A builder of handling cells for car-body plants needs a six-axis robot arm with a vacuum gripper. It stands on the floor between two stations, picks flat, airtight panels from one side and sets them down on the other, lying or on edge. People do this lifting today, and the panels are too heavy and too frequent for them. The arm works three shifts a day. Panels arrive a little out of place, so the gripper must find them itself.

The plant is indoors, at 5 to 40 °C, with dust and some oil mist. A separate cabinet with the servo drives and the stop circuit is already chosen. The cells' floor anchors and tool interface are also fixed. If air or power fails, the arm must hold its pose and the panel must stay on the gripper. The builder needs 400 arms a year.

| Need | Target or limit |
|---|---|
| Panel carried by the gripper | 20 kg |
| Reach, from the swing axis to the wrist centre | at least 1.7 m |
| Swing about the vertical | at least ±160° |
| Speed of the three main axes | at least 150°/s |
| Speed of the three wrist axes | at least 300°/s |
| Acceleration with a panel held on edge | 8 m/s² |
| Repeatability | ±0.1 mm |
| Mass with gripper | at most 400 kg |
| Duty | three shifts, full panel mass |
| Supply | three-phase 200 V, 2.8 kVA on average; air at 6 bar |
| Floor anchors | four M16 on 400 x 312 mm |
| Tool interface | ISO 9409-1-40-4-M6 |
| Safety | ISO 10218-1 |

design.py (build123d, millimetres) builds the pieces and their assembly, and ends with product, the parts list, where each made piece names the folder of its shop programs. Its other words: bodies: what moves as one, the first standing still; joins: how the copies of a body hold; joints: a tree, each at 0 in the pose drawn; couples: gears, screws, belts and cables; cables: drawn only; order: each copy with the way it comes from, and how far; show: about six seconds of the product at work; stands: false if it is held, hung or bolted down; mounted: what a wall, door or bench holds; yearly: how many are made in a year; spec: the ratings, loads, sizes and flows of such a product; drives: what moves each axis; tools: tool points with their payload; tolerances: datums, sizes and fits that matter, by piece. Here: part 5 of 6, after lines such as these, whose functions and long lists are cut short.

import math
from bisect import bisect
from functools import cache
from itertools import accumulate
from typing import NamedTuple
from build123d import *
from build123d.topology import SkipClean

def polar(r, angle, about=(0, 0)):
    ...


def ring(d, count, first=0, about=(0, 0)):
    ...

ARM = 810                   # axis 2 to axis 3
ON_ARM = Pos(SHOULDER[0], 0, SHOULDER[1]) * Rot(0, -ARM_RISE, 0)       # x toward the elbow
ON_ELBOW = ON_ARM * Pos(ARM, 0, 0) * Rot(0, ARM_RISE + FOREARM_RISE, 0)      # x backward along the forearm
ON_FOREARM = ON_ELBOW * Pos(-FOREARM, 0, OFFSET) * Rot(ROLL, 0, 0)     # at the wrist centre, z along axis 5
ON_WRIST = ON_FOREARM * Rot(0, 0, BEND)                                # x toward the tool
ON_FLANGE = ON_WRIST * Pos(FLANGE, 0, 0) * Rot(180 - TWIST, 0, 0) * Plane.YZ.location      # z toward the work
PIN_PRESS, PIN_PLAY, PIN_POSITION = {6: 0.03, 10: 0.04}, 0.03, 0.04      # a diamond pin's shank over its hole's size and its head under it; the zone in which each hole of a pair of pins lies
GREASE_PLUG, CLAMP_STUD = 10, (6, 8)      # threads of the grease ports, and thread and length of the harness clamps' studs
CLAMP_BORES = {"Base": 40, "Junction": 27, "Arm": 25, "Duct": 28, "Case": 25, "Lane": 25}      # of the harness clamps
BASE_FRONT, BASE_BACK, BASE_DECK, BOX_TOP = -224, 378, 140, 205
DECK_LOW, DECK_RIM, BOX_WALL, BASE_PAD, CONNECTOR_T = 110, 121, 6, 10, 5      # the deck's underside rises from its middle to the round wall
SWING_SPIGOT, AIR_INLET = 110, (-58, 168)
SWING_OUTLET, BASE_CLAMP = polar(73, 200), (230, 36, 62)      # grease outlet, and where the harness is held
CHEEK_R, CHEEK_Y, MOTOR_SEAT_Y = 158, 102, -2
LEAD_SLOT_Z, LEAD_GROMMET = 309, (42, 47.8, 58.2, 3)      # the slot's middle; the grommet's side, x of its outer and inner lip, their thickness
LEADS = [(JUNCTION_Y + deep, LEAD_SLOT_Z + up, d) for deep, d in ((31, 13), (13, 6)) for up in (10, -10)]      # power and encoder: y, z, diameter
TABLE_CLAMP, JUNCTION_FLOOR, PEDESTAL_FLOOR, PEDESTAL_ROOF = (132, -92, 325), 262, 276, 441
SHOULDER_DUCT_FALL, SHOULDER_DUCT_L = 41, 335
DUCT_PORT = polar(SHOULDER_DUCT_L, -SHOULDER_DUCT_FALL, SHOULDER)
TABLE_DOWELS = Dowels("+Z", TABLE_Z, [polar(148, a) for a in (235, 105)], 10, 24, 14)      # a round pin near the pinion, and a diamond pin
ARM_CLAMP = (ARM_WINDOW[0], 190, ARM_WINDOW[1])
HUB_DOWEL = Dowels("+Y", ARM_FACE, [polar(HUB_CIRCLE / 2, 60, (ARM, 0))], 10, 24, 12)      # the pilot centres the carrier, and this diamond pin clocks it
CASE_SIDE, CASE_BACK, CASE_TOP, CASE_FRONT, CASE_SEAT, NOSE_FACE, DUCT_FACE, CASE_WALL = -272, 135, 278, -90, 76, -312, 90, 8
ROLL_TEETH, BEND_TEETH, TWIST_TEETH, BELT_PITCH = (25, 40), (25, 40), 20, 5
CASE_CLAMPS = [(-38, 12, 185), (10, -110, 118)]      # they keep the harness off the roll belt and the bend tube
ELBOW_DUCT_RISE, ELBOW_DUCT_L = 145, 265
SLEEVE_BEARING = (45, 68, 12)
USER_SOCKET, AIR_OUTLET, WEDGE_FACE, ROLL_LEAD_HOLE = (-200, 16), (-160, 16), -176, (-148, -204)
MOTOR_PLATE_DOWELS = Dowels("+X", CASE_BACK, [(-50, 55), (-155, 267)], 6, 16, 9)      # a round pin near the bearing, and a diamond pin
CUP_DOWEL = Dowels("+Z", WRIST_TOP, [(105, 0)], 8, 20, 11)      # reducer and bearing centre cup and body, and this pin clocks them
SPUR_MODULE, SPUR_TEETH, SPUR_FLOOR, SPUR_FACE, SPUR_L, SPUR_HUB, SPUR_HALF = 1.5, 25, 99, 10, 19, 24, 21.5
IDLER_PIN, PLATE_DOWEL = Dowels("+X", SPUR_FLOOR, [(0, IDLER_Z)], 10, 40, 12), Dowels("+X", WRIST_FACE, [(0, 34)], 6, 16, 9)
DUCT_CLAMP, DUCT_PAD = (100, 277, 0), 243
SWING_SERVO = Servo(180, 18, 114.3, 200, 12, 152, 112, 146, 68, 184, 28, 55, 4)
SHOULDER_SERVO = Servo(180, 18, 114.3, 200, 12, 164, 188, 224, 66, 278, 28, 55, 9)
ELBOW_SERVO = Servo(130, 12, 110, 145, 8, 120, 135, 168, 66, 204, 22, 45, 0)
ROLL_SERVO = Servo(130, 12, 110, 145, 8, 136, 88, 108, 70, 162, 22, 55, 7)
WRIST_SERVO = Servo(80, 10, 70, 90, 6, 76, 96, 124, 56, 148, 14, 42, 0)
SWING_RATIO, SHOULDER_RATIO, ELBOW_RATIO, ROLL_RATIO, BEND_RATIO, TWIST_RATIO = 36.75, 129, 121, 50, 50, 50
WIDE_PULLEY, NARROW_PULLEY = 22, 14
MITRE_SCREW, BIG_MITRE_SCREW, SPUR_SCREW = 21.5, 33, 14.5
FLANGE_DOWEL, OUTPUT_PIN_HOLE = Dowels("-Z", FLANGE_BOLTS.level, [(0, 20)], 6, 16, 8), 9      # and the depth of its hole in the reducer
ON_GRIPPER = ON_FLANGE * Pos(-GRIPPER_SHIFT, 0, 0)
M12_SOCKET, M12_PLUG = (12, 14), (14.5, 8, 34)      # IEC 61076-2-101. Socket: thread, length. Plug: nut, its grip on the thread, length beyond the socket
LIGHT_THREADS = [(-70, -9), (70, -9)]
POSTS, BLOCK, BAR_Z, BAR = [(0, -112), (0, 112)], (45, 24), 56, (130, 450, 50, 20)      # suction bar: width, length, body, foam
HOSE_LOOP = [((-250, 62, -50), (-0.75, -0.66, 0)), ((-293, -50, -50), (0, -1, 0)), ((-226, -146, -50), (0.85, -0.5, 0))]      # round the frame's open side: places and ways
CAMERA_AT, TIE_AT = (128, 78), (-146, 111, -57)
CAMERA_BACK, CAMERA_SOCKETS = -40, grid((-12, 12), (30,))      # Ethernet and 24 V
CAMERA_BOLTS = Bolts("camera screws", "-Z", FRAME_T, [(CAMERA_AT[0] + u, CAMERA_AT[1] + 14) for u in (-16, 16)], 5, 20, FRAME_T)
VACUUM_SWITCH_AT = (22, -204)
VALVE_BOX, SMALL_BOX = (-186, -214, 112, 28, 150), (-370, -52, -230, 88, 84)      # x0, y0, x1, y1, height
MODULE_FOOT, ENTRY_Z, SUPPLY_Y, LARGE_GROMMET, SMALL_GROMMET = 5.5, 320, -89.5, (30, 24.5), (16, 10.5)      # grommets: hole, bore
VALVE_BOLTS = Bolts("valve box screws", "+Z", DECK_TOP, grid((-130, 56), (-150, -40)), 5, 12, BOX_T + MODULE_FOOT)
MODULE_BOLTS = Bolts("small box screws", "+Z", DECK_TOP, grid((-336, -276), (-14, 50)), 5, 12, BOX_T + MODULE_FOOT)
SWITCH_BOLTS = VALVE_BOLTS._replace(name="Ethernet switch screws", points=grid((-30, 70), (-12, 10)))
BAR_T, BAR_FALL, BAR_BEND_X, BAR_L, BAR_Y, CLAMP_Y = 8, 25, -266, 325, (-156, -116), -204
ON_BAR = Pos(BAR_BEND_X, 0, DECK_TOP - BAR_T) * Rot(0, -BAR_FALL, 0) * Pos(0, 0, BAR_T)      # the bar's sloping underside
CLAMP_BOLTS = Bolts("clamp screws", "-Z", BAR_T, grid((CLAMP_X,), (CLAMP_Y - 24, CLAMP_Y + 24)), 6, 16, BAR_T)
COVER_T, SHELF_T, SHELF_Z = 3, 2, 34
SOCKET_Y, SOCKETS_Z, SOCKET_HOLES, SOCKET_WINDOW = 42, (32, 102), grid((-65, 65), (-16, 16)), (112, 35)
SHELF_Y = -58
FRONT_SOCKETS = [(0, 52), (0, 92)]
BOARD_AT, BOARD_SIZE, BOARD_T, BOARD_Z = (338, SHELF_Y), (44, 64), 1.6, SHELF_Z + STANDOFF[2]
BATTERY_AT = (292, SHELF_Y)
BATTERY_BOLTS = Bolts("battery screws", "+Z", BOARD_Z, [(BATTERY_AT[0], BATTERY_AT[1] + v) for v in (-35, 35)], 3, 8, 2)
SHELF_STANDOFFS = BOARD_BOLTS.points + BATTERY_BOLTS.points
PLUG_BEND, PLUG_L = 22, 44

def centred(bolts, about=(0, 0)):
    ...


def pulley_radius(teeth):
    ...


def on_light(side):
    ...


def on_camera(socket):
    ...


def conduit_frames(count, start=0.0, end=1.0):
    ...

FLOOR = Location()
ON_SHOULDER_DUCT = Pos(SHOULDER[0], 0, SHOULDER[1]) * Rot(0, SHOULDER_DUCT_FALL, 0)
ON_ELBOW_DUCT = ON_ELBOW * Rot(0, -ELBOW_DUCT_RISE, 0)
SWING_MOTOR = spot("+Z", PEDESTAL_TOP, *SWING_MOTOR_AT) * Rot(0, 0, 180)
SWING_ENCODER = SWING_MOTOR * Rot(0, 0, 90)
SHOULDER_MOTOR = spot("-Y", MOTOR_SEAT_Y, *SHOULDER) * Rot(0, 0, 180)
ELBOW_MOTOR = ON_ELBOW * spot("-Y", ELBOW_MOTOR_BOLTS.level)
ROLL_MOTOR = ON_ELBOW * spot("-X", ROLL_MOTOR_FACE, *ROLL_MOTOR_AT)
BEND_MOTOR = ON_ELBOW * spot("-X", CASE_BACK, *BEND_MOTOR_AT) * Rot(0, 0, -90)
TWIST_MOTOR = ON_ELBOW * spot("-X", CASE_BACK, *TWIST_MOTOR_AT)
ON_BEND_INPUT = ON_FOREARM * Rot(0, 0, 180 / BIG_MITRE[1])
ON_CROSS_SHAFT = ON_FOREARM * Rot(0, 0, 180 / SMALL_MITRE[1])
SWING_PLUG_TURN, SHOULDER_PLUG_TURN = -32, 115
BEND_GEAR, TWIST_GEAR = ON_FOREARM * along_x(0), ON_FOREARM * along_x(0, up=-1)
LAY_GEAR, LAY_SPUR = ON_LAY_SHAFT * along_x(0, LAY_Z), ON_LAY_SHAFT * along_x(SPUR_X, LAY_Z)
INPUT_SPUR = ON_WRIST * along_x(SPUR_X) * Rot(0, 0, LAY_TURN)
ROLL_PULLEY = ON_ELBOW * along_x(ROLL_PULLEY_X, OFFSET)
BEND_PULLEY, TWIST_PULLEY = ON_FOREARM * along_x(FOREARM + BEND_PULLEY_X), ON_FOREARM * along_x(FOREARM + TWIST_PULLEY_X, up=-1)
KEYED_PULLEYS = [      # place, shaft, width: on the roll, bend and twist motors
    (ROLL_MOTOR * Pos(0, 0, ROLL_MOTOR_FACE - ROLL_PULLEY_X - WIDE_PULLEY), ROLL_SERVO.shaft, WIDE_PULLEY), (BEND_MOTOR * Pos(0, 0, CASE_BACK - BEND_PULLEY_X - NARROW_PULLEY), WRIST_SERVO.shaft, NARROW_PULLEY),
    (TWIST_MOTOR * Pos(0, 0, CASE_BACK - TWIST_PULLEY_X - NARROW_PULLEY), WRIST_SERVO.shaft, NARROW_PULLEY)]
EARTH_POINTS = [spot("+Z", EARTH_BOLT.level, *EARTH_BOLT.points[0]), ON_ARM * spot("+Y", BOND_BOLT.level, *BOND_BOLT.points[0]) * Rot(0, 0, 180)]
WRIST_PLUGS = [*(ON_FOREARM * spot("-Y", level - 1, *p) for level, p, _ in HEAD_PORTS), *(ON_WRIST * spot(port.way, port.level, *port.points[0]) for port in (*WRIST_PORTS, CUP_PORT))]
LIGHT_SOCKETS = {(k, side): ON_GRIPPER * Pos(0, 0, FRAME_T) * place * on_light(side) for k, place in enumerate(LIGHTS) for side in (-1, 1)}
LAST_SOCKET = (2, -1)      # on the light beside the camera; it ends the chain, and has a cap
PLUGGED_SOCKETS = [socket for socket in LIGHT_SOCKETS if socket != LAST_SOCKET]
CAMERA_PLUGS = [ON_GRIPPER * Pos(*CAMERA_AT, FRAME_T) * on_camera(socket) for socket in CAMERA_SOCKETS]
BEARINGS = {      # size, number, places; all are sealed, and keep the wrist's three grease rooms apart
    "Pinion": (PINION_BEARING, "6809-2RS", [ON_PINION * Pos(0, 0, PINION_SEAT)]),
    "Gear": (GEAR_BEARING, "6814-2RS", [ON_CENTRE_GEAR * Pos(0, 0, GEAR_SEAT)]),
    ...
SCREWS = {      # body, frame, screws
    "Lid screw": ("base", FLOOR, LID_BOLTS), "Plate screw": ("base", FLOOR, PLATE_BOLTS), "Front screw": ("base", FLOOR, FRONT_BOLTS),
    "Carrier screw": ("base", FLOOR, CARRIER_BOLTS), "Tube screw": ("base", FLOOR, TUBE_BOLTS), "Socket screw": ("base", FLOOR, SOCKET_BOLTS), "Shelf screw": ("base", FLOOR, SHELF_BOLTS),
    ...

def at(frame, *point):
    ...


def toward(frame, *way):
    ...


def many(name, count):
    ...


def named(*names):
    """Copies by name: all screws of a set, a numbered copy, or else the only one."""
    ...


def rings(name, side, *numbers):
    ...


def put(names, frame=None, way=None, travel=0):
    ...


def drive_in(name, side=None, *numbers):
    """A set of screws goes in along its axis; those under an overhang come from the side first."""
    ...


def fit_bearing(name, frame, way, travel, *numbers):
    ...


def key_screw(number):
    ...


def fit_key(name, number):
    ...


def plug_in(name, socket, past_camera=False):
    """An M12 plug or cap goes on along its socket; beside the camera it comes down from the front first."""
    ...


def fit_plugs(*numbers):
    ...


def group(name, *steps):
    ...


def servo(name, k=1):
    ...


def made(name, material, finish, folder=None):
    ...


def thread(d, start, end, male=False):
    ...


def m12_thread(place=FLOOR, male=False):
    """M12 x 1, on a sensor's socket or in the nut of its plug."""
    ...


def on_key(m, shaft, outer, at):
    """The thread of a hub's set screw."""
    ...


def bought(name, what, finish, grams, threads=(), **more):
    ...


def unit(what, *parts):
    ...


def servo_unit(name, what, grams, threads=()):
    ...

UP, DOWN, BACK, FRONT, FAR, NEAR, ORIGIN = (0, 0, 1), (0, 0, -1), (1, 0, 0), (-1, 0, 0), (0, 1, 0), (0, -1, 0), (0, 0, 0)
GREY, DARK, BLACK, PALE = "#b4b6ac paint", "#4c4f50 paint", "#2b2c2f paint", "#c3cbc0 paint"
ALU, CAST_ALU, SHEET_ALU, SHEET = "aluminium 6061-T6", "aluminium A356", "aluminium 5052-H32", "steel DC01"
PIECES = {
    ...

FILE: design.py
    **made("Battery board", "FR4", "green"), **made("Cable tube", "steel C45", "zinc steel"), **made("Centre gear", "alloy steel 42CrMo4", "steel"),
    **made("Swing pinion", "alloy steel 42CrMo4", "steel"), **made("Turn drum", CAST_ALU, "#62666a paint"), **made("Turntable", "ductile iron", "#96988f paint"),
    **made("Junction cover", CAST_ALU, "#96988f paint"), **made("Cable bracket", SHEET, "#cdbd52 paint"), **made("Shoulder duct", CAST_ALU, GREY), **made("Lower arm", CAST_ALU, GREY),
    **made("Arm cover", SHEET_ALU, GREY), **made("Elbow housing", CAST_ALU, GREY), **made("Side cover", SHEET_ALU, GREY), **made("Motor plate", ALU, GREY), **made("Belt cover", CAST_ALU, GREY),
    **made("Elbow duct", CAST_ALU, GREY), **made("Duct cover", CAST_ALU, GREY), **made("Roll sleeve", "steel C45", "steel"), **made("Forearm", CAST_ALU, GREY),
    **made("Bend tube", "structural steel S355", "steel"), **made("Front stub", "structural steel S355", "steel"), **made("Rear stub", "structural steel S355", "steel"),
    **made("Shaft bush", "free-cutting steel 11SMnPb30", "steel"), **made("Twist shaft", "hardened shaft steel", "steel"), **made("Cross shaft", "alloy steel 42CrMo4", "steel"),
    **made("Lay shaft", "alloy steel 42CrMo4", "steel"), **made("Wrist body", CAST_ALU, GREY), **made("Wrist cup", CAST_ALU, GREY), **made("Wrist cover", SHEET_ALU, GREY),
    **made("Twist plate", ALU, GREY), **made("Tool flange", "alloy steel 42CrMo4", "blackened steel"), **made("Tool plate", ALU, "#55524c paint"), **made("Gripper frame", ALU, "#e2d6cc paint"),
    **made("Channel", SHEET_ALU, "#c9472f paint"), **made("Guide block", ALU, "aluminium"), **made("Post", ALU, "aluminium"), **made("Deck", ALU, "#8d857c paint"),
    **made("Valve box", SHEET, PALE), **made("Valve lid", SHEET, PALE), **made("Small box", SHEET, "#d2cdbc paint"), **made("Small lid", SHEET, "#d2cdbc paint"),
    **made("Cross rod", "mild steel S235", GREY), **made("Clamp bar", "structural steel S355", "#8d857c paint"), **made("Clamp ring", "wear steel 450 HB", "blackened steel"), **made("Motor slide", "mild steel S235", BLACK),
    **servo_unit("Swing", "200 V 1.7 kW, 8.3 N m at 2000 rpm, 15 A, flange 180", 10500), **servo_unit("Shoulder", "200 V 3.9 kW, 18.6 N m at 2000 rpm, 29 A, flange 180", 16500),
    **servo_unit("Elbow", "200 V 1.7 kW, 8.3 N m at 2000 rpm, 12.5 A, flange 130", 8000), **servo_unit("Roll", "200 V 750 W, 3.5 N m at 2000 rpm, 7 A, flange 130, flying leads", 5500),
    **servo_unit("Wrist", "200 V 750 W, 2.39 N m at 3000 rpm, 4.4 A, tapped flange 80", 3100, [thread(6, (*p, 0), (*p, WRIST_SERVO.flange_t)) for p in ring(WRIST_SERVO.circle, 4, 45)]),
    **unit(f"hollow cycloidal reducer RV-120C, {SWING_RATIO}:1, 1176 N m, tilting moment 3920 N m, with main bearings and seal", ("Swing reducer", "steel", 6200), ("Swing carrier", "steel", 10600), ("Swing main bearing", "steel", 700), ("Swing input", "steel", 900)),
    **unit(f"cycloidal reducer RV-160E, {SHOULDER_RATIO}:1, 1568 N m, with main bearings and seal", ("Shoulder reducer", "steel", 8200), ("Shoulder carrier", "steel", 15400), ("Shoulder main bearing", "steel", 1000), ("Shoulder input", "steel", 800)),
    **unit(f"cycloidal reducer RV-80E, {ELBOW_RATIO}:1, 784 N m, with main bearings, seal, grease ports and motor flange", ("Elbow reducer", "steel", 5200), ("Elbow carrier", "steel", 6700), ("Elbow main bearing", "steel", 450), ("Elbow input", "steel", 300)),
    **unit(f"hollow strain wave reducer size 40, {ROLL_RATIO}:1, 137 N m, sealed, with crossed roller bearing", ("Roll reducer", "steel", 2200), ("Roll output", "steel", 2400), ("Roll roller bearing", "steel", 300), ("Roll input", "steel", 1300)),
    **unit(f"strain wave reducer size 32, {BEND_RATIO}:1, 99 N m, sealed, with crossed roller bearing", ("Bend reducer", "steel", 1600), ("Bend output", "steel", 1000), ("Bend roller bearing", "steel", 100), ("Bend input", "steel", 450)),
    **unit(f"strain wave reducer size 25, {TWIST_RATIO}:1, 51 N m, sealed, with crossed roller bearing", ("Twist reducer", "steel", 780), ("Twist output", "steel", 520), ("Twist roller bearing", "steel", 60), ("Twist input", "steel", 160)),
    **bought("Tube mitre gear", "hardened mitre gear, module 2, 25 teeth, bore 25 H7, keyway to order: 5 P9 wide, 1.5 deep", "blackened steel", 130, on_key(5, 25, 20, BIG_MITRE_SCREW)),
    **bought("Bend mitre gear", "hardened mitre gear, module 2, 25 teeth, bore 20 with keyway", "blackened steel", 170, on_key(5, 20, 20, BIG_MITRE_SCREW)),
    **bought("Small mitre gear", "hardened mitre gear, module 1.5, 20 teeth, bore 10 with keyway", "blackened steel", 31, on_key(3, 10, 9, MITRE_SCREW)),
    **bought("Spur gear", "hardened and ground spur gear, module 1.5, 25 teeth, bore 10 with keyway", "blackened steel", 105, on_key(4, 10, SPUR_HUB / 2, SPUR_SCREW)),
    **bought("Idler gear", "hardened and ground spur gear, module 1.5, 25 teeth, bore 22", "blackened steel", 65),
    **{k: v for (name, teeth, belt, grams), (_, shaft, width) in zip((("Roll motor pulley", ROLL_TEETH[0], "15", 45), ("Bend motor pulley", BEND_TEETH[0], "09", 38),
                                                                      ("Twist motor pulley", TWIST_TEETH, "09", 20)), KEYED_PULLEYS)
       for k, v in bought(name, f"toothed pulley {teeth}-5M-{belt}, bore {shaft} with keyway", "aluminium", grams, on_key(3, shaft, round(pulley_radius(teeth)) - 1, width / 2)).items()},
    **bought("Roll pulley", "toothed pulley 40-5M-15, bore 45 H7, keyway to order: 5 P9 wide, 1.5 deep", "steel", 220, on_key(5, SLEEVE_BEARING[0], 30, WIDE_PULLEY / 2)),
    **bought("Bend pulley", "toothed pulley 40-5M-09, bore 25 H7, keyway to order: 5 P9 wide, 1.5 deep", "aluminium", 95, on_key(5, 25, 30, NARROW_PULLEY / 2)),
    **bought("Twist pulley", "toothed pulley 20-5M-09, bore 10 with keyway", "steel", 60, on_key(4, 10, 14, NARROW_PULLEY / 2)),
    **bought("Small key", "parallel key DIN 6885 A 3 x 3 x 10", "steel", 0.7), **bought("Low key", "parallel key DIN 6885-3 A 5 x 3 x 12", "steel", 1.3),
    **{k: v for name, size, grams in (("Roll", "600-5M-15", 36), ("Bend", "410-5M-09", 15), ("Twist", "460-5M-09", 16))
       for k, v in bought(f"{name} belt", f"toothed belt {size}", "black rubber", grams, material="rubber CR").items()},
    **{f"{name} bearing {side}": {"bought": f"ball bearing {number}", "finish": "steel", "material": "bearing steel 100Cr6"} for name, (_, number, _) in BEARINGS.items() for side in ("inner", "outer")},
    **{name: {"bought": f"ISO2338 {pins.d}x{pins.length}"}
       for name, pins in (("Table dowel", TABLE_DOWELS), ("Motor plate dowel", MOTOR_PLATE_DOWELS), ("Cup dowel", CUP_DOWEL), ("Idler pin", IDLER_PIN))},

    **{name: {"bought": f"diamond locating pin {pins.d} x {pins.length}, hardened and ground to IT6, shank {pins.d + PIN_PRESS[pins.d]:g} x {pins.deep}, head {pins.d - PIN_PLAY:g}", "finish": "steel", "material": "bearing steel 100Cr6"}
       for name, pins in (("Table diamond pin", TABLE_DOWELS), ("Hub dowel", HUB_DOWEL), ("Motor plate diamond pin", MOTOR_PLATE_DOWELS), ("Twist plate dowel", PLATE_DOWEL), ("Flange dowel", FLANGE_DOWEL))},
    **{name: {"bought": f"ISO4762 M{bolts.m}x{bolts.length}"} for name, (_, _, bolts) in SCREWS.items()},
    **{name: {"bought": what} for name, what in {
        "Standoff": "STANDOFF M3x8", "Tool dowel": "ISO2338 6x16", "Gear set screw": "ISO4026 M3x3",
        "Spur set screw": "ISO4026 M4x6", "Wrist grease plug": "ISO4026 M6x6", "Slide washer": "ISO7089 M6", "Post washer": "ISO7089 M10",
        "Pulley set screw": "ISO4026 M4x6", "Large set screw": "ISO4026 M5x5", "Key set screw": "ISO4026 M3x3", "Mitre set screw": "ISO4026 M5x6", "Grease plug": "ISO4026 M10x10",
        "Box screw": "ISO4762 M3x8", "Box standoff": "STANDOFF M3x8", "Clamp nut": "ISO4032 M6", "Swing O-ring": "ORING 194x3", "Shoulder O-ring": "ORING 235x3", "Elbow O-ring": "ORING 183x3"}.items()},
    **bought("Tube seal", "radial lip seal 60 x 75 x 8, NBR", "black rubber", 20, material="rubber NBR"), **bought("End cap", "sealing end cap 60 x 8, NBR on steel", "#3a3b3c rubber", 18, material="rubber NBR"),
    **bought("Wrist seal", "radial lip seal 50 x 68 x 8, NBR", "black rubber", 17, material="rubber NBR"),
    **bought("Wrist sleeve", "inner ring IR 45 x 50 x 20, hardened, ground without lead for a lip seal", "steel", 58, material="bearing steel 100Cr6"),
    **bought("Eye bolt", "eye bolt DIN 580 M16", "zinc steel", 290, [thread(16, ORIGIN, (0, 0, -27), True)]), **bought("Grease nipple", "grease nipple DIN 71412 M6", "brass", 5, [thread(6, ORIGIN, (0, 0, -6), True)]),
    **bought("Air coupling", "bulkhead air coupling plug M12, with a push-in socket for 8 mm hose", "brass", 45, [thread(12, ORIGIN, (0, 0, -12), True)]),
    **{k: v for name, bore in CLAMP_BORES.items()
       for k, v in bought(f"{name} harness clamp", f"rubber-lined cable clamp {bore} mm on an M6 stem", "zinc steel", 50, [thread(CLAMP_STUD[0], ORIGIN, (0, 0, -CLAMP_STUD[1]), True)]).items()},
    **bought("Earth lug", "ring lug M5 for 6 mm2, tinned copper", "zinc steel", 2), **bought("Lock washer", "serrated lock washer DIN 6798 A 5.3", "zinc steel", 0.3),
    **bought("Cable tie", "cable tie 7.6 x 300", "white plastic", 3, material="PA6"), **bought("Hose tie", "cable tie 4.8 x 120", "white plastic", 0.7, material="PA6"),
    **bought("Shim", "shim ring 10 x 13 x 1", "steel", 0.4),
    **bought("Multipin socket", "modular multipin socket 24B, keyed, 500 V: 4 contacts 70 A, 6 of 40 A, 20 of 16 A, earth on the frame", "#8b8e8c paint", 380),
    **bought("Signal socket", "modular multipin socket 24B, keyed: five 17-pole modules 10 A and a screened Ethernet module", "#8b8e8c paint", 330),
    **bought("Capped socket", "round 17-pole socket M20 x 1.5 with cap", "#2c2e2c paint", 45, [thread(20, ORIGIN, (0, 0, -10), True)]),
    **bought("User plug", "round hybrid socket M20 x 1.5, 8 poles 10 A and screened Ethernet, with its plug", "#8b8a78 paint", 130, [thread(20, ORIGIN, (0, 0, -10), True)]),
    **bought("Socket nut", "lock nut M20 x 1.5", "brass", 6, [thread(20, ORIGIN, (0, 0, 4))]), **bought("Battery", "lithium thionyl chloride battery pack 3.6 V 4 Ah, with lead and plug", "#7a2a8c plastic", 48),
    **unit("area vacuum gripper 130 x 450 with three-stage ejector for 75 kPa, non-return valve, blow-off port with check valve and sealing foam with 96 cells of 20 x 12",
           ("Suction bar", "#6f706c paint", 2300, [thread(10, (*p, BAR_Z), (*p, BAR_Z + 15.5)) for p in (*POSTS, VACUUM_SWITCH_AT)]), ("Foam", "black rubber", 120)),
    **bought("Vacuum switch", "vacuum switch 24 V, M10, with M8 plug", "steel", 25, [thread(10, ORIGIN, (0, 0, -8), True)]),
    **unit("push-in shut-off valve for 8 mm hose", ("Shut-off valve", "#d8d6d0 plastic", 24), ("Valve knob", "#3f86d8 plastic", 2)),
    **bought("Air filter", "push-in in-line air filter for 8 mm hose", "#d8d6d0 plastic", 30),
    **unit("LED bar light 300 mm, 24 V 17 W", ("Bar light", "#1f4fb4 paint", 340, [*(thread(5, (*p, 0), (*p, 11)) for p in LIGHT_THREADS), *(m12_thread(on_light(side), True) for side in (-1, 1))]),
           ("Light window", "#8e9098 plastic", 25)),
    **unit("smart camera 24 V 6 W with lens", ("Camera", "#e6bd18 paint", 260, [*(thread(5, (*p, 0), (*p, 11)) for p in centred(CAMERA_BOLTS, CAMERA_AT)),
                                                                       *(m12_thread(on_camera(socket), True) for socket in CAMERA_SOCKETS)]), ("Lens", "black plastic", 110)),
    **bought("Light plug", "straight M12 plug, A-coded, moulded on its lead", "#b59a55 plastic", 12, [m12_thread()]), **bought("Light cap", "M12 sealing cap", "zinc steel", 4, [m12_thread()]),
    **bought("Camera plug", "straight M12 plug, D-coded for Ethernet or A-coded for 24 V, moulded on its lead", "black plastic", 12, [m12_thread()]),
    **bought("Valve terminal", "valve terminal 24 V, five bistable stations and one spring-closed, with two fused 24 V outlets", "#5b6068 plastic", 1100), **bought("Input module", "fieldbus input module 24 V", "black plastic", 160),
    **bought("Ethernet switch", "industrial Ethernet switch 24 V 3 W, four M12 ports", "black plastic", 150),
    **bought("Harness bush", "split clamping bush 68 mm, for a 25 mm harness", "black rubber", 41, material="rubber EPDM"),
    **bought("Junction bush", "slit cable entry grommet 42 x 42, for two 13 and two 6 mm cables", "black rubber", 28, material="rubber EPDM"),
    **bought("Rod clamp", "pipe clamp DIN 3015, 28 mm", "black plastic", 35, material="PP"), **bought("Rod plug", "domed tube plug 28 x 2", "#cfc8d4 rubber", 9, material="rubber EPDM"),
    **{k: v for name, what in (("Large grommet", "cable grommet for a 30 mm hole"), ("Small grommet", "cable grommet for a 16 mm hole"), ("Lead bush", "split cable bush 24 mm, for two leads"))
       for k, v in bought(name, what, "black rubber", 3, material="rubber EPDM").items()},
    **bought("Conduit", "corrugated polyurethane conduit NW 36 with protector, end fitting and lock nut", "#36373a plastic", 520, material="TPU"),
    **bought("Return spring", "conduit return spring NW 36", "#8a4a2e paint", 740, material="spring steel"),
    **bought("Conduit clamp", "conduit sliding clamp NW 36 with spring seat", "#9a9a94 paint", 260, [thread(6, (*p, BAR_T), (*p, BAR_T + 12)) for p in CLAMP_BOLTS.points])}

BODIES = {
    "base": named("Base"),
    "turntable": named("Turntable", "Turn drum", "Table dowel", "Table diamond pin", "Swing reducer", *many("Swing main bearing", 2), "Swing O-ring", "Tube seal", "Grease plug-2", "Grease plug-3",
                       "Junction harness clamp", "Junction bush", "Harness bush-1", *rings("Gear", "outer"), "Junction cover", "Cable bracket", *many("Eye bolt", 2), "Shoulder duct",
                       *(c for c in servo("Swing") + servo("Shoulder") if "rotor" not in c), "Shoulder reducer", *many("Shoulder main bearing", 2), "Shoulder O-ring", *rings("Pinion", "outer")),
    "centre gear": named("Centre gear", "Swing input", *rings("Gear", "inner")),
    "swing rotor": named("Swing rotor", "Swing pinion", *rings("Pinion", "inner")),
    "shoulder rotor": named("Shoulder rotor", "Shoulder input"),
    "arm": named("Lower arm", "Arm cover", "Arm harness clamp", "Clamp nut", "Grease nipple", "Shoulder carrier", "Elbow carrier", "Clamp ring", "Hub dowel", "Earth lug-2", "Lock washer-2"),
    "elbow": named("Elbow housing", "Elbow reducer", *many("Elbow main bearing", 2), "Elbow O-ring", "Side cover", "Motor plate", "Belt cover", "Elbow duct", "Duct cover", "Duct harness clamp", "User plug", "Air coupling-2",
                   *(c for c in servo("Elbow") + servo("Roll") + servo("Wrist") + servo("Wrist", 2) if "rotor" not in c), "Roll reducer", "Roll roller bearing", "Roll belt", "Bend belt", "Twist belt",
                   *rings("Sleeve", "outer"), *rings("Rear", "outer"), "Deck", "Valve box", "Valve lid", "Small box", "Small lid", "Valve terminal", "Input module", *many("Box screw", 8), *many("Box standoff", 8),
                   "Cross rod", *many("Rod clamp", 2), *many("Rod plug", 2), "Clamp bar", "Conduit clamp", "Conduit", "Return spring", "Large grommet", *many("Small grommet", 2), "Lead bush",
                   "Harness bush-2", "Case harness clamp", "Lane harness clamp", "Motor plate dowel", "Motor plate diamond pin", "Motor slide", *many("Slide washer", 4), "Ethernet switch"),
    "elbow rotor": named("Elbow rotor", "Elbow input"),
    "roll rotor": named("Roll rotor", "Roll motor pulley", "Key set screw-1"),
    "roll input": named("Roll input", "Roll sleeve", "Roll pulley", "Low key-1", "Large set screw-1", *rings("Sleeve", "inner")),
    "forearm": named("Forearm", "Roll output", "End cap", "Wrist sleeve", "Bend reducer", "Bend roller bearing", *rings("Stub", "outer"), *rings("Middle", "outer"), *rings("Cross", "outer"), *rings("Wrist", "inner"),
                     *many("Wrist grease plug", 2)),
    "bend rotor": named("Wrist rotor-1", "Bend motor pulley", "Key set screw-2"),
    "bend tube": named("Bend tube", "Front stub", "Rear stub", *many("Shaft bush", 2), "Bend pulley", "Tube mitre gear", "Large set screw-2", "Large set screw-3", *rings("Stub", "inner"), *rings("Rear", "inner"),
                       "Low key-2", "Low key-3", *rings("Middle", "inner"), *rings("Shaft", "outer"), *rings("Steady", "outer")),
    "bend input": named("Bend input", "Bend mitre gear", "Mitre set screw"),
    "twist rotor": named("Wrist rotor-2", "Twist motor pulley", "Key set screw-3"),
    "twist shaft": named("Twist shaft", "Twist pulley-1", "Pulley set screw-1", "Small mitre gear-1", "Gear set screw-1", "Small key-1", "Small key-5", "Shim-1", "Shim-5",
                         *rings("Shaft", "inner"), *rings("Steady", "inner")),
    "cross shaft": named("Cross shaft", *(f"{name}-{k}" for name in ("Small mitre gear", "Gear set screw", "Small key", "Shim") for k in (2, 3)), *rings("Cross", "inner")),
    "wrist": named("Wrist body", "Wrist seal", "Wrist cup", "Wrist cover", "Twist plate", "Bend output", "Twist reducer", "Twist roller bearing", "Cup dowel", "Twist plate dowel", "Idler pin", "Shim-6",
                   *many("Wrist grease plug", len(WRIST_PLUGS))[2:], *rings("Wrist", "outer"), *rings("Lay", "outer"), *rings("Idler", "inner")),
    "lay shaft": named("Lay shaft", "Small mitre gear-4", "Gear set screw-4", "Small key-4", "Shim-4", "Spur gear-1", "Spur set screw-1", "Small key-6", *rings("Lay", "inner")),
    "idler": named("Idler gear", *rings("Idler", "outer")),
    "twist input": named("Twist input", "Spur gear-2", "Spur set screw-2"),
    "tool": named("Tool flange", "Twist output", "Flange dowel", "Tool dowel", "Tool plate", "Gripper frame", *many("Channel", 2), *many("Guide block", 2), *many("Post", 2), "Suction bar", "Foam",
                  *many("Bar light", 4), *many("Light window", 4), "Camera", "Lens", *many("Light plug", len(PLUGGED_SOCKETS)), "Light cap", *many("Camera plug", len(CAMERA_PLUGS)),
                  "Cable tie", *many("Hose tie", 2), *many("Post washer", 2), "Vacuum switch", "Shut-off valve", "Valve knob", "Air filter")}

SEATS = {"Pinion": ("Swing pinion", "Turntable"), "Sleeve": ("Roll sleeve", "Elbow housing"), "Stub": ("Front stub", "Forearm"), "Rear": ("Rear stub", "Motor plate"),
         "Cross": ("Cross shaft", "Forearm"), "Lay": ("Lay shaft", "Wrist body"), "Gear": ("Centre gear", "Turntable"), "Idler": ("Idler pin", "Idler gear")}
# The outer rings that locate a shaft are bonded with retaining compound; the others float, so that warm castings load no bearing.
BONDED = [*((copy, SEATS[name][1]) for name in ("Stub", "Cross", "Lay", "Idler") for copy in rings(name, "outer")), *zip(rings("Shaft", "outer"), ("Front stub", "Rear stub")),
          ("Wrist bearing outer", "Wrist body"), ("Wrist sleeve", "Forearm"), *((copy, "Bend tube") for copy in many("Shaft bush", 2) + rings("Middle", "inner")), *((copy, "Twist shaft") for copy in rings("Steady", "inner")),
          *zip(many("Light window", 4), many("Bar light", 4))]      # the lights come with their windows sealed in
PRESSED = [
    *((copy, shaft) for name, (shaft, _) in SEATS.items() for copy in rings(name, "inner")), *zip(many("Box standoff", 8), 2 * ("Valve box", "Valve box", "Small box", "Small box")),
    *((copy, host) for name, count, host in (("Standoff", len(SHELF_STANDOFFS), "Battery shelf"), ("Rod plug", 2, "Cross rod")) for copy in many(name, count)),
    ("Table dowel", "Turn drum"), ("Table diamond pin", "Turn drum"), ("Hub dowel", "Elbow carrier"), ("Motor plate dowel", "Elbow housing"), ("Motor plate diamond pin", "Elbow housing"),
    ("Large grommet", "Valve box"), ("Small grommet-1", "Valve box"), ("Small grommet-2", "Small box"), ("Lead bush", "Elbow housing"), ("Harness bush-1", "Turntable"), ("Harness bush-2", "Elbow housing"),
    *((pin, "Wrist body") for pin in ("Cup dowel", "Twist plate dowel", "Idler pin")),
    ("Tube seal", "Turntable"), ("Wrist seal", "Wrist body"), ("End cap", "Forearm"), ("Flange dowel", "Tool flange"), ("Tool dowel", "Tool flange")]

# Covers, grease plugs and the faces round a grease room get liquid sealant. The made-up harness is laid from the junction box once the wrist is on. Its crimped contacts go down
# the cable tube in a draw sock and click into their modules at the base. The angled plugs of motors 1 and 2 pass no hole: their leads drop into the open slot. The branch for the elbow,
# whose plugs are 26 across at most, is drawn through the port and the loose shoulder duct, which is then screwed on, and through arm and elbow duct. Clamps and bushes are split.
ORDER = [
    put("Base"), put("Base harness clamp", FLOOR, UP, 220), put("Earth lug-1", FLOOR, UP, 210), put("Lock washer-1", FLOOR, UP, 210), drive_in("Earth screw"), put("Grease plug-1", FLOOR, DOWN, 12),
    group("swing drive", put(["Swing reducer", "Swing carrier", "Swing input", *many("Swing main bearing", 2)]), put("Centre gear", FLOOR, UP, 20), drive_in("Gear screw"), fit_bearing("Gear", FLOOR, UP, 20),
          put("Swing O-ring", FLOOR, UP, 60), put("Turn drum", FLOOR, UP, 120), drive_in("Drum screw"), put(["Table dowel", "Table diamond pin"], FLOOR, UP, 20)),
    group("swing motor", put("Swing pinion"), fit_bearing("Pinion", FLOOR, UP, 200), put(servo("Swing"), FLOOR, UP, 60), put("Pinion screw", FLOOR, DOWN, 190)),
    group("swing", put("Turntable"), put("Grease plug-2", FLOOR, UP, 12), put("Grease plug-3", FLOOR, NEAR, 12),
          {"put": named("Junction harness clamp"), "path": [[0, 0, 34], [0, -130, 0]]}, put("@swing motor", FLOOR, UP, 540), drive_in("Swing motor screw"), put("Tube seal", FLOOR, DOWN, 50),
          put("@swing drive", FLOOR, DOWN, 50), drive_in("Table screw", FAR, 1, 2, 3), drive_in("Table screw", NEAR, 4, 5), drive_in("Under screw"),
          put("Cable tube", FLOOR, DOWN, 170), drive_in("Tube screw")),
    put("@swing", FLOOR, UP, 100), drive_in("Carrier screw"),
    group("shoulder reducer", put(["Shoulder reducer", "Shoulder carrier", *many("Shoulder main bearing", 2)]), put("Shoulder O-ring", FLOOR, NEAR, 50)),
    group("shoulder motor", put(servo("Shoulder")), put("Shoulder input", FLOOR, FAR, 60), drive_in("Shoulder input screw")),
    put("@shoulder reducer", FLOOR, FAR, 110), drive_in("Shoulder case screw"), put("@shoulder motor", FLOOR, NEAR, 120), drive_in("Shoulder motor screw"),
    group("arm cover", put("Arm cover"), put("Arm harness clamp", FLOOR, FAR, 12), put("Clamp nut", FLOOR, NEAR, 10)),
    put("Lower arm", FLOOR, FAR, 40), drive_in("Arm screw"), drive_in("Big arm screw"), put("Grease nipple", FLOOR, FAR, 10), put("@arm cover", FLOOR, NEAR, 110), drive_in("Arm cover screw"),
    group("elbow motor", put(servo("Elbow")), put("Elbow input", FLOOR, FAR, 50), drive_in("Elbow input screw")),
    group("elbow drive", put(["Elbow reducer", "Elbow carrier", *many("Elbow main bearing", 2)]), put("Hub dowel", FLOOR, FAR, 20),      # the anvil backs the carrier through the motor's pilot
          put("Elbow O-ring", FLOOR, NEAR, 50), put("@elbow motor", FLOOR, NEAR, 90), drive_in("Elbow motor screw")),
    group("elbow case", put("Elbow housing"), put("Lead bush", ON_ELBOW, UP, 20), put("@elbow drive", FLOOR, FAR, 270), drive_in("Elbow case screw"), put(["Motor plate dowel", "Motor plate diamond pin"], ON_ELBOW, BACK, 15),
          *({"put": named(f"{name} harness clamp"), "path": [[22 * v for v in toward(ON_ELBOW, *DOWN)], [220 * v for v in toward(ON_ELBOW, *BACK)]]} for name in ("Case", "Lane"))),
    put("@elbow case", FLOOR, NEAR, 40), put("Clamp ring", FLOOR, FAR, 90), drive_in("Hub screw"), put("Earth lug-2", FLOOR, FAR, 90), put("Lock washer-2", FLOOR, FAR, 90), drive_in("Bond screw"),
    group("roll drive", put(["Roll reducer", "Roll output", "Roll input", "Roll roller bearing"]), put("Roll sleeve", ON_ELBOW, BACK, 10), drive_in("Sleeve screw"), fit_bearing("Sleeve", ON_ELBOW, BACK, 60),
          fit_key("Low key", 1), put("Roll pulley", ON_ELBOW, BACK, 30), put("Large set screw-1", ROLL_PULLEY, BACK, 12)),
    put("@roll drive", ON_ELBOW, FRONT, 280), drive_in("Roll case screw"),
    group("roll motor", put("Motor slide"), put(servo("Roll"), ON_ELBOW, FRONT, 70), drive_in("Roll motor screw"), put("Roll motor pulley", ON_ELBOW, BACK, 30), key_screw(0)),
    put("@roll motor", ON_ELBOW, FRONT, 60), put(many("Slide washer", 4), ON_ELBOW, FRONT, 10), drive_in("Slide screw"), {"put": named("Roll belt"), "in_place": "wound"},
    put("Forearm", ON_ELBOW, FRONT, 20), *(drive_in("Root screw", (0, *polar(1, 45 + 90 * k)), 3 * k + 1, 3 * k + 2, 3 * k + 3) for k in range(4)),
    group("twist shaft", put("Twist shaft"), fit_key("Small key", 1), put("Small mitre gear-1", ON_ELBOW, FRONT, 20), put("Gear set screw-1", TWIST_GEAR, BACK, 8), put("Shim-1", ON_ELBOW, BACK, 1140),
          fit_bearing("Shaft", ON_ELBOW, BACK, 1140, 1), fit_bearing("Steady", ON_ELBOW, BACK, 760, 1), fit_bearing("Steady", ON_ELBOW, BACK, 400, 2)),
    group("shafts", put("Bend tube"), put("Shaft bush-1", ON_ELBOW, FRONT, 350), put("Shaft bush-2", ON_ELBOW, BACK, 330), put("Front stub", ON_ELBOW, FRONT, 50), put("Rear stub", ON_ELBOW, BACK, 50),
          fit_bearing("Middle", ON_ELBOW, BACK, 550), fit_bearing("Stub", ON_ELBOW, FRONT, 50, 2), fit_bearing("Stub", ON_ELBOW, FRONT, 40, 1),
          fit_key("Low key", 3), put("Tube mitre gear", ON_ELBOW, FRONT, 25), put("Large set screw-3", BEND_GEAR, BACK, 10),
          put("@twist shaft", ON_ELBOW, FRONT, 1150), fit_bearing("Shaft", ON_ELBOW, BACK, 30, 2)),
    put("@shafts", ON_ELBOW, FRONT, 1240), put("End cap", ON_ELBOW, FRONT, 12), *fit_plugs(1, 2), fit_bearing("Rear", ON_ELBOW, BACK, 50),
    group("wrist motors", put("Motor plate"), put(servo("Wrist"), ON_ELBOW, FRONT, 50), put(servo("Wrist", 2), ON_ELBOW, FRONT, 50), drive_in("Wrist motor screw"),
          put(["Bend motor pulley", "Twist motor pulley"], ON_ELBOW, BACK, 40), key_screw(1), key_screw(2)),
    put("@wrist motors", ON_ELBOW, BACK, 200), drive_in("Motor plate screw"),
    fit_key("Low key", 2), put("Bend pulley", ON_ELBOW, BACK, 40), put("Large set screw-2", BEND_PULLEY, BACK, 12),
    put("Shim-5", ON_ELBOW, BACK, 20), fit_key("Small key", 5), put("Twist pulley-1", ON_ELBOW, BACK, 20), put("Pulley set screw-1", TWIST_PULLEY, BACK, 12),
    {"put": named("Bend belt", "Twist belt"), "in_place": "wound"}, put("Belt cover", ON_ELBOW, BACK, 50), drive_in("Belt cover screw"),
    group("cross shaft", put("Cross shaft"), fit_bearing("Cross", ON_FOREARM, DOWN, 40, 1), fit_bearing("Cross", ON_FOREARM, DOWN, 30, 2),
          put("Shim-2", ON_FOREARM, UP, 20), put("Shim-3", ON_FOREARM, DOWN, 20), fit_key("Small key", 2), fit_key("Small key", 3), put("Small mitre gear-2", ON_FOREARM, UP, 20),
          put("Small mitre gear-3", ON_FOREARM, DOWN, 20), put(["Gear set screw-2", "Gear set screw-3"], ON_CROSS_SHAFT, BACK, 8)),
    put("@cross shaft", ON_FOREARM, DOWN, 55),
    group("bend drive", put(["Bend reducer", "Bend output", "Bend input", "Bend roller bearing"]), put("Bend mitre gear", ON_FOREARM, DOWN, 25), put("Mitre set screw", ON_BEND_INPUT, BACK, 10)),
    put("@bend drive", ON_FOREARM, UP, 45), drive_in("Bend case screw"), put("Wrist sleeve", ON_FOREARM, DOWN, 25),
    group("lay shaft", put("Lay shaft"), fit_bearing("Lay", ON_WRIST, FRONT, 40, 1), fit_bearing("Lay", ON_WRIST, BACK, 40, 2), put("Shim-4", ON_WRIST, FRONT, 20), fit_key("Small key", 4),
          put("Small mitre gear-4", ON_WRIST, FRONT, 20), fit_key("Small key", 6), put("Spur gear-1", ON_WRIST, BACK, 25), put(["Gear set screw-4", "Spur set screw-1"], LAY_GEAR, BACK, 12)),
    group("idler", put("Idler gear"), fit_bearing("Idler", ON_WRIST, FRONT, 10, 1), fit_bearing("Idler", ON_WRIST, BACK, 10, 2)),
    group("wrist", put("Wrist body"), fit_bearing("Wrist", ON_WRIST, UP, 25), put("Wrist seal", ON_WRIST, UP, 15), put(["Idler pin", "Twist plate dowel"], ON_WRIST, BACK, 40), put("Cup dowel", ON_WRIST, UP, 15), put("@lay shaft", ON_WRIST, BACK, 120),
          put("Shim-6", ON_WRIST, BACK, 35), put("@idler", ON_WRIST, BACK, 35), drive_in("Gear case screw"), *fit_plugs(3, 4, 5, 6)),
    put("@wrist", ON_FOREARM, DOWN, 40), put("Wrist cup", ON_FOREARM, UP, 40), drive_in("Cup screw"), drive_in("Cup arm screw"), *fit_plugs(7), put("Wrist cover", ON_FOREARM, DOWN, 10), drive_in("Wrist cover screw"),
    put("Twist plate", ON_WRIST, BACK, 15), drive_in("Twist plate screw"),
    group("twist drive", put(["Twist reducer", "Twist output", "Twist input", "Twist roller bearing"]), put("Spur gear-2", ON_WRIST, FRONT, 25), put("Spur set screw-2", INPUT_SPUR, BACK, 12)),
    put("@twist drive", ON_WRIST, BACK, 35), drive_in("Twist case screw"),
    group("tool flange", put("Tool flange"), put("Flange dowel", ON_WRIST, FRONT, 12), put("Tool dowel", ON_WRIST, BACK, 12)), put("@tool flange", ON_WRIST, BACK, 12), drive_in("Flange screw"),
    put(many("Harness bush", 2), FLOOR, FAR, 15), put("Shoulder duct", FLOOR, FAR, 140), drive_in("Shoulder duct screw"),
    put("Elbow duct", FLOOR, FAR, 150), drive_in("Elbow duct screw"), put("Duct harness clamp", FLOOR, FAR, 45), put("Duct cover", FLOOR, FAR, 25), drive_in("Duct cover screw"),
    put(["User plug", "Air coupling-2"], ON_ELBOW, FRONT, 30), put("Side cover", FLOOR, NEAR, 10), drive_in("Side screw"),
    put("Junction bush", FLOOR, NEAR, 50), put("Junction cover", FLOOR, NEAR, 10), drive_in("Junction screw"), put("Cable bracket", FLOOR, BACK, 10), drive_in("Bracket screw"), put(many("Eye bolt", 2), FLOOR, UP, 35),
    group("connector plate", put("Battery shelf"), put(many("Standoff", len(SHELF_STANDOFFS)), FLOOR, DOWN, 12), put("Battery board", FLOOR, UP, 10), drive_in("Board screw"), put("Battery", FLOOR, UP, 10), drive_in("Battery screw"),
          put("Connector plate", FLOOR, BACK, 10), drive_in("Shelf screw"), put(["Multipin socket", "Signal socket"], FLOOR, BACK, 25), drive_in("Socket screw")),
    put("@connector plate", FLOOR, BACK, 120), drive_in("Plate screw"), put("Air coupling-1", FLOOR, BACK, 20), put("Base lid", FLOOR, BACK, 170), drive_in("Lid screw"),
    group("front cover", put("Front cover"), put(many("Capped socket", 2), FLOOR, FRONT, 15), put(many("Socket nut", 2), FLOOR, BACK, 12)), put("@front cover", FLOOR, FRONT, 15), drive_in("Front screw"),
    group("cross rod", put("Cross rod"), put("Rod clamp-1", FLOOR, NEAR, 230), put("Rod clamp-2", FLOOR, FAR, 240), put("Rod plug-1", FLOOR, NEAR, 20), put("Rod plug-2", FLOOR, FAR, 20)),
    group("deck", put("Deck"), put("@cross rod", ON_ELBOW, DOWN, 10), drive_in("Rod screw"), put("Clamp bar", ON_ELBOW, UP, 10), drive_in("Bar screw")),
    *(group(box.lower(), put(box), *(put([f"Box standoff-{k + n}" for n in (0, 1)], FLOOR, way, 12) for k, way in ((first, NEAR), (first + 4, FAR)))) for box, first in (("Valve box", 1), ("Small box", 3))),
    put("@deck", ON_ELBOW, UP, 60), drive_in("Deck screw"), put("@valve box", ON_ELBOW, UP, 10), put("@small box", ON_ELBOW, UP, 10),
    put(["Valve terminal", "Input module", "Ethernet switch"], ON_ELBOW, UP, 160), drive_in("Valve box screw"), drive_in("Small box screw"), drive_in("Switch screw"),
    put(["Large grommet", "Small grommet-1"], ON_ELBOW, FRONT, 10), put("Small grommet-2", ON_ELBOW, BACK, 10),
    put("Conduit clamp", ON_ELBOW * ON_BAR, UP, 10), drive_in("Clamp screw"), put("Return spring", ON_ELBOW * ON_BAR, BACK, 16), {"put": named("Conduit"), "in_place": "threaded"},
    put(["Valve lid", "Small lid"], ON_ELBOW, UP, 30), put(many("Box screw", 4), FLOOR, NEAR, 12), put(many("Box screw", 8)[4:], FLOOR, FAR, 12),
    group("gripper", put("Gripper frame"), put(many("Channel", 2), ON_FLANGE, DOWN, 10), drive_in("Frame screw"), put("Tool plate", ON_FLANGE, UP, 20), drive_in("Tool plate screw"),
          *(put([f"Bar light-{k}", f"Light window-{k}"], ON_FLANGE, UP, 10) for k in (1, 2, 3, 4)), drive_in("Light screw"), put(["Camera", "Lens"], ON_FLANGE, UP, 10), drive_in("Camera screw"),
          put(many("Guide block", 2), ON_FLANGE, DOWN, 10), drive_in("Block screw"), put(many("Post", 2), ON_FLANGE, UP, 10), put(["Suction bar", "Foam"], ON_FLANGE, UP, 40),
          put(many("Post washer", 2), ON_FLANGE, DOWN, 10), drive_in("Post screw"), put("Vacuum switch", ON_FLANGE, DOWN, 100),
          put(["Shut-off valve", "Valve knob"], ON_FLANGE, NEAR, 30), put("Air filter", ON_FLANGE, NEAR, 30), drive_in("In-line screw")),
    put("@gripper", ON_FLANGE, UP, 50), drive_in("Tool screw"), plug_in("Light cap", LIGHT_SOCKETS[LAST_SOCKET], True),
    *(plug_in(f"Light plug-{k}", LIGHT_SOCKETS[socket], socket[0] == LAST_SOCKET[0]) for k, socket in enumerate(PLUGGED_SOCKETS, 1)), *(plug_in(f"Camera plug-{k}", place) for k, place in enumerate(CAMERA_PLUGS, 1)),
    {"put": named("Cable tie", *many("Hose tie", 2)), "in_place": "tied"}]


def route(body, frame, *points):
    """Stations of a cable on one body: (body, point, way). A point that comes without its way takes it from its neighbours."""
    return [(body, Vector(at(frame, *p[0])), Vector(toward(frame, *p[1]))) if len(p) == 2 else (body, Vector(at(frame, *p)), None) for p in points]


def strand(trunk, u, v):
    """One cable of a bundle: beside the trunk's middle line, and untwisted."""
    across, before, stations = Vector(0, 1, 0), trunk[0][2], []
    for body, point, way in trunk:
        across -= (before + way) * (across.dot(way) / (1 + before.dot(way)))
        stations.append((body, point + across * u + way.cross(across) * v, way))
        before = way
    return stations


def cable(d, finish, stations):
    legs = [(b[1] - a[1]).normalized() for a, b in zip(stations, stations[1:])]
    ways = [(legs[k - 1] + legs[k]).normalized() if way is None else way for k, (_, _, way) in enumerate(stations)]
    return {"d": d, "finish": finish, "through": [[body, [round(v, 2) for v in point], [round(v, 4) for v in way]] for (body, point, _), way in zip(stations, ways)]}


def power_socket(place, motor, aside=0):
    return route("elbow", place, ((aside, motor.frame / 2 + 12, motor.frame_end - 22), NEAR))


def encoder_socket(place, motor, body="elbow"):
    return route(body, place, ((0, motor.encoder / 2 + 14, (motor.brake_end + motor.encoder_end) / 2), NEAR))


def power_plug(place, motor, turn):
    return route("turntable", place * Pos(0, 0, motor.frame_end - 22) * Rot(0, turn, 0), ((0, motor.frame / 2 + 16 + PLUG_BEND, -PLUG_L - 22), UP))


def from_socket(number, u, v):
    return route("base", FLOOR, ((BASE_BACK + CONNECTOR_T - 18, SOCKET_Y + 2.4 * u, SOCKETS_Z[number] - 0.4 * v - 2), FRONT))


def in_case(*points):
    return route("elbow", ON_ELBOW, *points)


def on_table(*points):
    return route("turntable", FLOOR, *points)


def junction_lead(number, u, v):
    """From the top of the riser through the junction clamp, at (u, v) in it, and out by the slot."""
    (x, y, z), slot_at = TABLE_CLAMP, LEADS[number][:2]
    return on_table(((56 + 0.4 * u, u - 22, 346 + v), (1, -0.3, 0)), ((x + u, y, z + v), NEAR), *(((along, *slot_at), FRONT) for along in (LEAD_GROMMET[2] + 14, LEAD_GROMMET[1] - 6)))


def plug_end(place, way=DOWN):
    return route("tool", place, ((0, 0, M12_PLUG[2]), way))


def on_tool(*points):
    return route("tool", ON_GRIPPER, *points)


# The bundle crosses shoulder and elbow on their axes, from the floor of the arm's tunnel to the roof of the duct, in the widest two bends that this room gives.
SHOULDER_TUNNEL_Y, SHOULDER_BEND, ELBOW_TUNNEL_Y, ELBOW_BEND, DUCT_BEND = 165, 57, 170, 54, 56
DUCT_Y, RISER_SHIFT = DUCT_CLAMP[1], 7      # in the riser, the leads of motors 1 and 2 lie beside the bundle for the elbow
RISER = strand(route("base", FLOOR, (BASE_CLAMP, FRONT), ((66, 0, 62), FRONT), ((0, 0, 128), UP)) + on_table(((0, 0, 296), UP)), 0, RISER_SHIFT)
TO_HUB = [*RISER, *on_table(((52, 14, 346), (1, 0.35, 0)), ((DUCT_PORT[0], 84, DUCT_PORT[1]), FAR), ((DUCT_PORT[0], CHEEK_Y + 4, DUCT_PORT[1]), FAR)),
          *route("turntable", ON_SHOULDER_DUCT, ((SHOULDER_DUCT_L + 6, DUCT_Y - DUCT_BEND, 0), FAR), ((SHOULDER_DUCT_L + 6 - DUCT_BEND, DUCT_Y, 0), FRONT),
                 ((SHOULDER_BEND, SHOULDER_TUNNEL_Y + 2 * SHOULDER_BEND, 0), FRONT), ((0, SHOULDER_TUNNEL_Y + SHOULDER_BEND, 0), NEAR)),
          *route("arm", ON_ARM, ((SHOULDER_BEND, SHOULDER_TUNNEL_Y, 0), BACK), ((170, SHOULDER_TUNNEL_Y, 0), BACK), (ARM_CLAMP, BACK), ((690, ELBOW_TUNNEL_Y + 2, 11), (1, 0, -0.15)))]
TO_ELBOW = [*TO_HUB, *route("arm", ON_ARM, ((ARM - ELBOW_BEND, ELBOW_TUNNEL_Y, 1), (1, 0, -0.05)), ((ARM, ELBOW_TUNNEL_Y + ELBOW_BEND, 0), FAR)),
            *route("elbow", ON_ELBOW_DUCT, ((ELBOW_BEND, ELBOW_TUNNEL_Y + 2 * ELBOW_BEND, 0), BACK), (DUCT_CLAMP, BACK), ((ELBOW_DUCT_L + 6 - DUCT_BEND, DUCT_Y, 0), BACK),
                   ((ELBOW_DUCT_L + 6, DUCT_Y - DUCT_BEND, 0), NEAR), ((ELBOW_DUCT_L, DUCT_FACE + 4, 0), NEAR), ((ELBOW_DUCT_L, 68, 0), NEAR)),
            *in_case(((-160, 12, 180), (1, 0, 0.15)), ((-84, 12, 185), BACK), (CASE_CLAMPS[0], BACK))]
LANE = [((8, -36, 164), (0.1, -0.85, -0.5))]
TO_LANE = TO_ELBOW + in_case(*LANE, (CASE_CLAMPS[1], NEAR))
TO_WEDGE = (-2, -172, 86)
ROLL_PLUGS = [(d, [((x, y, 38), FRONT) for x in (-62, -112)]) for d, y in ((21, -216), (16, -194))]      # the roll motor's flying leads are plugged in behind the side cover
ROLL_LEADS = [(8, "#55575a", in_case(ROLL_PLUGS[0][1][1], ((-152, -208, 66), (-0.2, 0, 1))) + power_socket(ROLL_MOTOR, ROLL_SERVO)),
              (6, "#77787a", in_case(ROLL_PLUGS[1][1][1], ((-146, -199, 68), UP), ((-172, -199, 94), FRONT), ((-205, -202, 96), FRONT)) + encoder_socket(ROLL_MOTOR, ROLL_SERVO))]
AIR_PLACE, BOND_PLACE = (1, 4), (-1.5, 10)

HARNESS = [      # socket, diameter, colour, place in the bundle, trunk, and the way on from there
    (0, 13, "#55575a", (6.6, -19), RISER, junction_lead(0, 0, 6.6) + on_table((-20, -180, 354), (-34, -205, 430)) + power_plug(SWING_MOTOR, SWING_SERVO, SWING_PLUG_TURN)),
    (0, 13, "#55575a", (-6.6, -19), RISER, junction_lead(1, 0, -6.6) + on_table((-22, -184, 318), (-44, -218, 396)) + power_plug(SHOULDER_MOTOR, SHOULDER_SERVO, SHOULDER_PLUG_TURN)),
    (1, 6, "#77787a", (16, -12), RISER, junction_lead(2, 9, 1) + on_table((4, -194, 364), (10, -218, 450), (105, -200, 560), ((140, -125, 630), (0, 1, 0.2))) + encoder_socket(SWING_ENCODER, SWING_SERVO, "turntable")),
    (1, 6, "#77787a", (-16, -12), RISER, junction_lead(3, -9, -1) + on_table((-8, -208, 340), (-50, -240, 450), ((-118, -253, 484), FRONT)) + encoder_socket(SHOULDER_MOTOR, SHOULDER_SERVO, "turntable")),
    (0, 5.5, "#55575a", (2, -3.5), TO_ELBOW, in_case(*LANE) + power_socket(ELBOW_MOTOR, ELBOW_SERVO, 3)),      # the elbow motor's phases
    (0, 4.5, "#55575a", (-9.5, -2), TO_ELBOW, in_case(((2, -36, 163), LANE[0][1])) + power_socket(ELBOW_MOTOR, ELBOW_SERVO, -3)),      # its earth and brake
    (1, 5, "#77787a", (-7, -6.5), TO_LANE, encoder_socket(ELBOW_MOTOR, ELBOW_SERVO)),
    (0, 5, "#55575a", (3.5, -9), TO_LANE, in_case(TO_WEDGE, ROLL_PLUGS[0][1][0])),
    (1, 5, "#77787a", (-2, -9.5), TO_LANE, in_case(TO_WEDGE, ROLL_PLUGS[1][1][0])),
    (0, 5, "#55575a", (9.5, -0.5), TO_ELBOW, in_case(((28, 32, 208), BACK)) + power_socket(BEND_MOTOR, WRIST_SERVO)),
    (1, 5, "#77787a", (8, 5), TO_ELBOW, encoder_socket(BEND_MOTOR, WRIST_SERVO)),
    (0, 5, "#55575a", (-9, 3), TO_LANE, in_case(((38, -152, 100), (1, -0.4, 0))) + power_socket(TWIST_MOTOR, WRIST_SERVO)),
    (1, 5, "#77787a", (-6, 7.5), TO_LANE, encoder_socket(TWIST_MOTOR, WRIST_SERVO)),
    *((1, d, colour, place, TO_LANE, in_case(TO_WEDGE, (-70, -196 + aside, 18), ((WEDGE_FACE + 10, USER_SOCKET[0] + aside, USER_SOCKET[1]), FRONT)))      # user cores and Ethernet
      for d, colour, place, aside in ((5, "#8b8e8c", (8, -5.5), -3), (6, "#1c8a7c", (-4, -1.5), 3)))]
AIR_LINE = [*route("base", FLOOR, ((360, *AIR_INLET), FRONT), (312, -30, 128)), *strand(TO_LANE, *AIR_PLACE), *in_case((-22, -160, 84), (-84, -166, 34), ((WEDGE_FACE + 12, *AIR_OUTLET), FRONT))]
LUG_ENDS = [route(body, place, ((16, 0, 2.8), FRONT)) for body, place in zip(("base", "arm"), EARTH_POINTS)]
TERMINAL_FRONT, TERMINAL_BACK = VALVE_BOLTS.points[0][0] + 11, VALVE_BOLTS.points[-1][0] - 11
UP_TO_DECK = [(-380, -192, -28), (-440, -165, 10), (-385, -120, 150), (-310, -92, 270)]
TO_VALVE_BOX = [((WEDGE_FACE - 104, *USER_SOCKET), FRONT), *UP_TO_DECK, ((VALVE_BOX[0] - 20, -94, ENTRY_Z), BACK)]      # the Ethernet line lies in the user cable's sheath as far as the box
IN_CONDUIT = [("elbow", Vector(at(ON_ELBOW, *f.origin)), Vector(toward(ON_ELBOW, *-f.z_dir))) for f in [conduit_frames(1)[1].offset(18), *conduit_frames(24)[::-1], conduit_frames(1)[0].offset(-54)]]
TO_GRIPPER = [IN_CONDUIT[-1], *route("elbow", FLOOR, ((-34, -166, 1228), (-1, 0.3, -0.38))), *on_tool(((-40, 156, -96), (-0.9, -0.35, 0.38)), ((-153, 108, -56), (-0.9, -0.4, 0.12)))]
DRESS = [*IN_CONDUIT[:-1], *TO_GRIPPER, *on_tool(*HOSE_LOOP)]
TO_CAMERA = on_tool((-13, -170, -48), (181, -180, -50), (266, -130, -52), (226, -76, -46))

# Supply: the cabinet gives three-phase 200 V, 2.8 kVA on average, and holds the six servo drives, the brakes' 24 V 3 A and the two-channel stop circuit, which opens the
# motor contactors and drops the brakes. It is left out; the harness starts at the base's two sockets.
# Power socket: for each motor U, V, W, earth and the brake pair, in thin-walled 150 C cores. The cabinet fuses them.
#   motor      rated, peak   core      contacts   top speed, and its back EMF
#   swing      15, 37 A      2.5 mm2   3 x 40 A   4165 rpm, 139 V
#   shoulder   29, 59 A      6 mm2     3 x 70 A   3655 rpm, 142 V
#   elbow      12.5, 30 A    2.5 mm2   3 x 40 A   3530 rpm, 141 V
#   roll       7, 12.5 A     1 mm2     3 x 16 A   4735 rpm, 143 V
#   bend       4.4, 13 A     1 mm2     3 x 16 A   4600 rpm, 151 V
#   twist      4.4, 13 A     1 mm2     3 x 16 A   4375 rpm, 144 V
#   The brakes take six more 16 A contacts and two for their return. The earths meet on the socket's frame, which earths the connector plate and has a 6 mm2 lead
#   to a spot-faced pad in the base; a bonding lead goes on to the lower arm. Turntable and elbow housing are earthed by their motors.
# Signal socket: 85 poles. One screened lead an encoder takes 6: 5 V 0.15 A, the serial pair and the 3.6 V backup from the battery board. The two leads to the capped sockets
#   at the front, for a lamp and a service box, take 8 each. The user cable takes 8, for 24 V 6 A and the fieldbus, and the Ethernet module. It runs to the socket at the elbow
#   and on to the valve box: its fieldbus to the valve terminal and the input module, its Ethernet to the switch and from there to the camera.
# The leads of motors 1 and 2 are torsion cable for 360 degrees a metre; the swing twists them 300. The branch for the elbow has no jacketed cable: it is loose twisted sets of
#   fine-stranded ETFE cores, the thin screened leads and the air hose, greased, in a 25 mm abrasion sleeve, with the thickest in the middle. Where it crosses shoulder and elbow every set
#   lies at 8 diameters or more. Those joints twist it 130 and 145 degrees a metre from clamp to clamp; if the two bends took it all, 5 mm sets would be strained as 11 mm cable is at 360.
#   It is laid untwisted at the middle of each range, and is held in the base, at the turntable's port, in the arm, at the elbow's port and twice in the elbow housing; the duct's clamp only guides it.
# Air, 6 bar: from the base's coupling to the elbow's and on to the valve terminal. A bistable station feeds the ejector through the dress pack, a shut-off valve and a filter;
#   it keeps its position without 24 V, and the ejector's non-return valve keeps the vacuum without air. The vacuum switch, on the input module, stops the move when it falls.
#   To let go, the spring-closed station sends air through a second hose and the blow-off port's check valve into the bar's 1.6 l: 0.3 s. The arm lifts when the switch reads no vacuum.
# Beside the hoses run the camera's Ethernet, its 24 V 0.25 A and the lights' 24 V 3 A from the terminal's two fused outlets, and the vacuum switch's lead; yellow leads chain the four lights.
# the gripper's dress pack limits the wrist's travel in use
CABLES = [
    *(cable(d, f"{colour} rubber", from_socket(socket, *place) + strand(trunk, *place) + end) for socket, d, colour, place, trunk, end in HARNESS),
    *(cable(d, "#8b8e8c plastic", in_case(*ends)) for d, ends in ROLL_PLUGS),
    *(cable(d, f"{colour} rubber", stations) for d, colour, stations in ROLL_LEADS),
    cable(8, "#c9a93a rubber", AIR_LINE),
    *(cable(1.6, finish, route("base", FLOOR, ((BATTERY_AT[0] - side, SHELF_Y + 12, BATTERY_BOLTS.level + 18), UP), ((309, SHELF_Y + 12, 78 + side), BACK), ((326 + side, SHELF_Y + 12, BOARD_Z + BOARD_T), DOWN)))
      for finish, side in (("red rubber", -1.25), ("black rubber", 1.25))),
    cable(3, "red rubber", route("base", FLOOR, ((346, SHELF_Y - 16, BOARD_Z + BOARD_T), UP), ((338, -40, 88), FAR)) + [(b, p, -w) for b, p, w in from_socket(1, -19, 0)]),
    cable(4, "#9db52a rubber", from_socket(0, 16, 16) + LUG_ENDS[0]),
    cable(4, "#9db52a rubber", from_socket(0, *BOND_PLACE) + strand(TO_HUB, *BOND_PLACE) + LUG_ENDS[1]),
    *(cable(5, "#77787a rubber", from_socket(1, 18 - 4 * k, 0) + route("base", FLOOR, ((265, 6 - 7 * k, 28), (-1, -0.3, -0.1)), ((150, 3 - 7 * k, 26), FRONT), ((-150, 3 - 7 * k, 40), FRONT),
                                                                       ((BASE_FRONT - COVER_T + 10, *socket), FRONT))) for k, socket in enumerate(FRONT_SOCKETS)),
    cable(14, "#a9a795 rubber", in_case(*TO_VALVE_BOX, ((TERMINAL_FRONT, -94, ENTRY_Z), BACK))),
    cable(8, "#c9a93a rubber", in_case(((WEDGE_FACE - 46, *AIR_OUTLET), FRONT), (-305, -176, 18), *((x - 8, y + 10, z) for x, y, z in UP_TO_DECK), ((VALVE_BOX[0] - 20, -82, ENTRY_Z), BACK), ((TERMINAL_FRONT, -82, ENTRY_Z), BACK))),
    cable(6, "#1c8a7c rubber", in_case(*TO_VALVE_BOX, ((VALVE_BOX[0] + 10, -94, ENTRY_Z), BACK), (-146, -56, 310), (-100, -4, 306), ((SWITCH_BOLTS.points[0][0] + 11, 0, 305), BACK))),
    cable(5, "#77787a rubber", in_case(((20, VALVE_BOLTS.points[-1][1], 305), FAR), ((20, SWITCH_BOLTS.points[0][1], 305), FAR))),
    cable(6, "#77787a rubber", in_case(((TERMINAL_FRONT, -52, ENTRY_Z), FRONT), ((VALVE_BOX[0] + 8, -2, ENTRY_Z), FRONT), ((SMALL_BOX[2] - 8, -2, ENTRY_Z), FRONT), ((MODULE_BOLTS.points[-1][0] - 11, -2, 308), FRONT))),
    cable(4, "#2b2c2f rubber", in_case(((MODULE_BOLTS.points[-1][0] - 11, 12, 308), BACK), ((SMALL_BOX[2] - 8, 3, ENTRY_Z), BACK), ((VALVE_BOX[0] + 8, 3, ENTRY_Z), BACK), (-110, -30, 352), (20, -160, 356))
          + strand(DRESS, 7.5, -4.5) + on_tool((-110, -174, -40), ((-14, -206, -44), (1, -0.15, 0)), ((*VACUUM_SWITCH_AT, BAR_Z - 32), UP))),
    cable(32, "#303134 rubber", TO_GRIPPER),
    cable(40, "#5c5d60 plastic", on_tool(*(((x, y, z), (-0.9, -0.4, 0.12)) for x, y, z in ((-153, 108, -56), (-175, 98, -53))))),
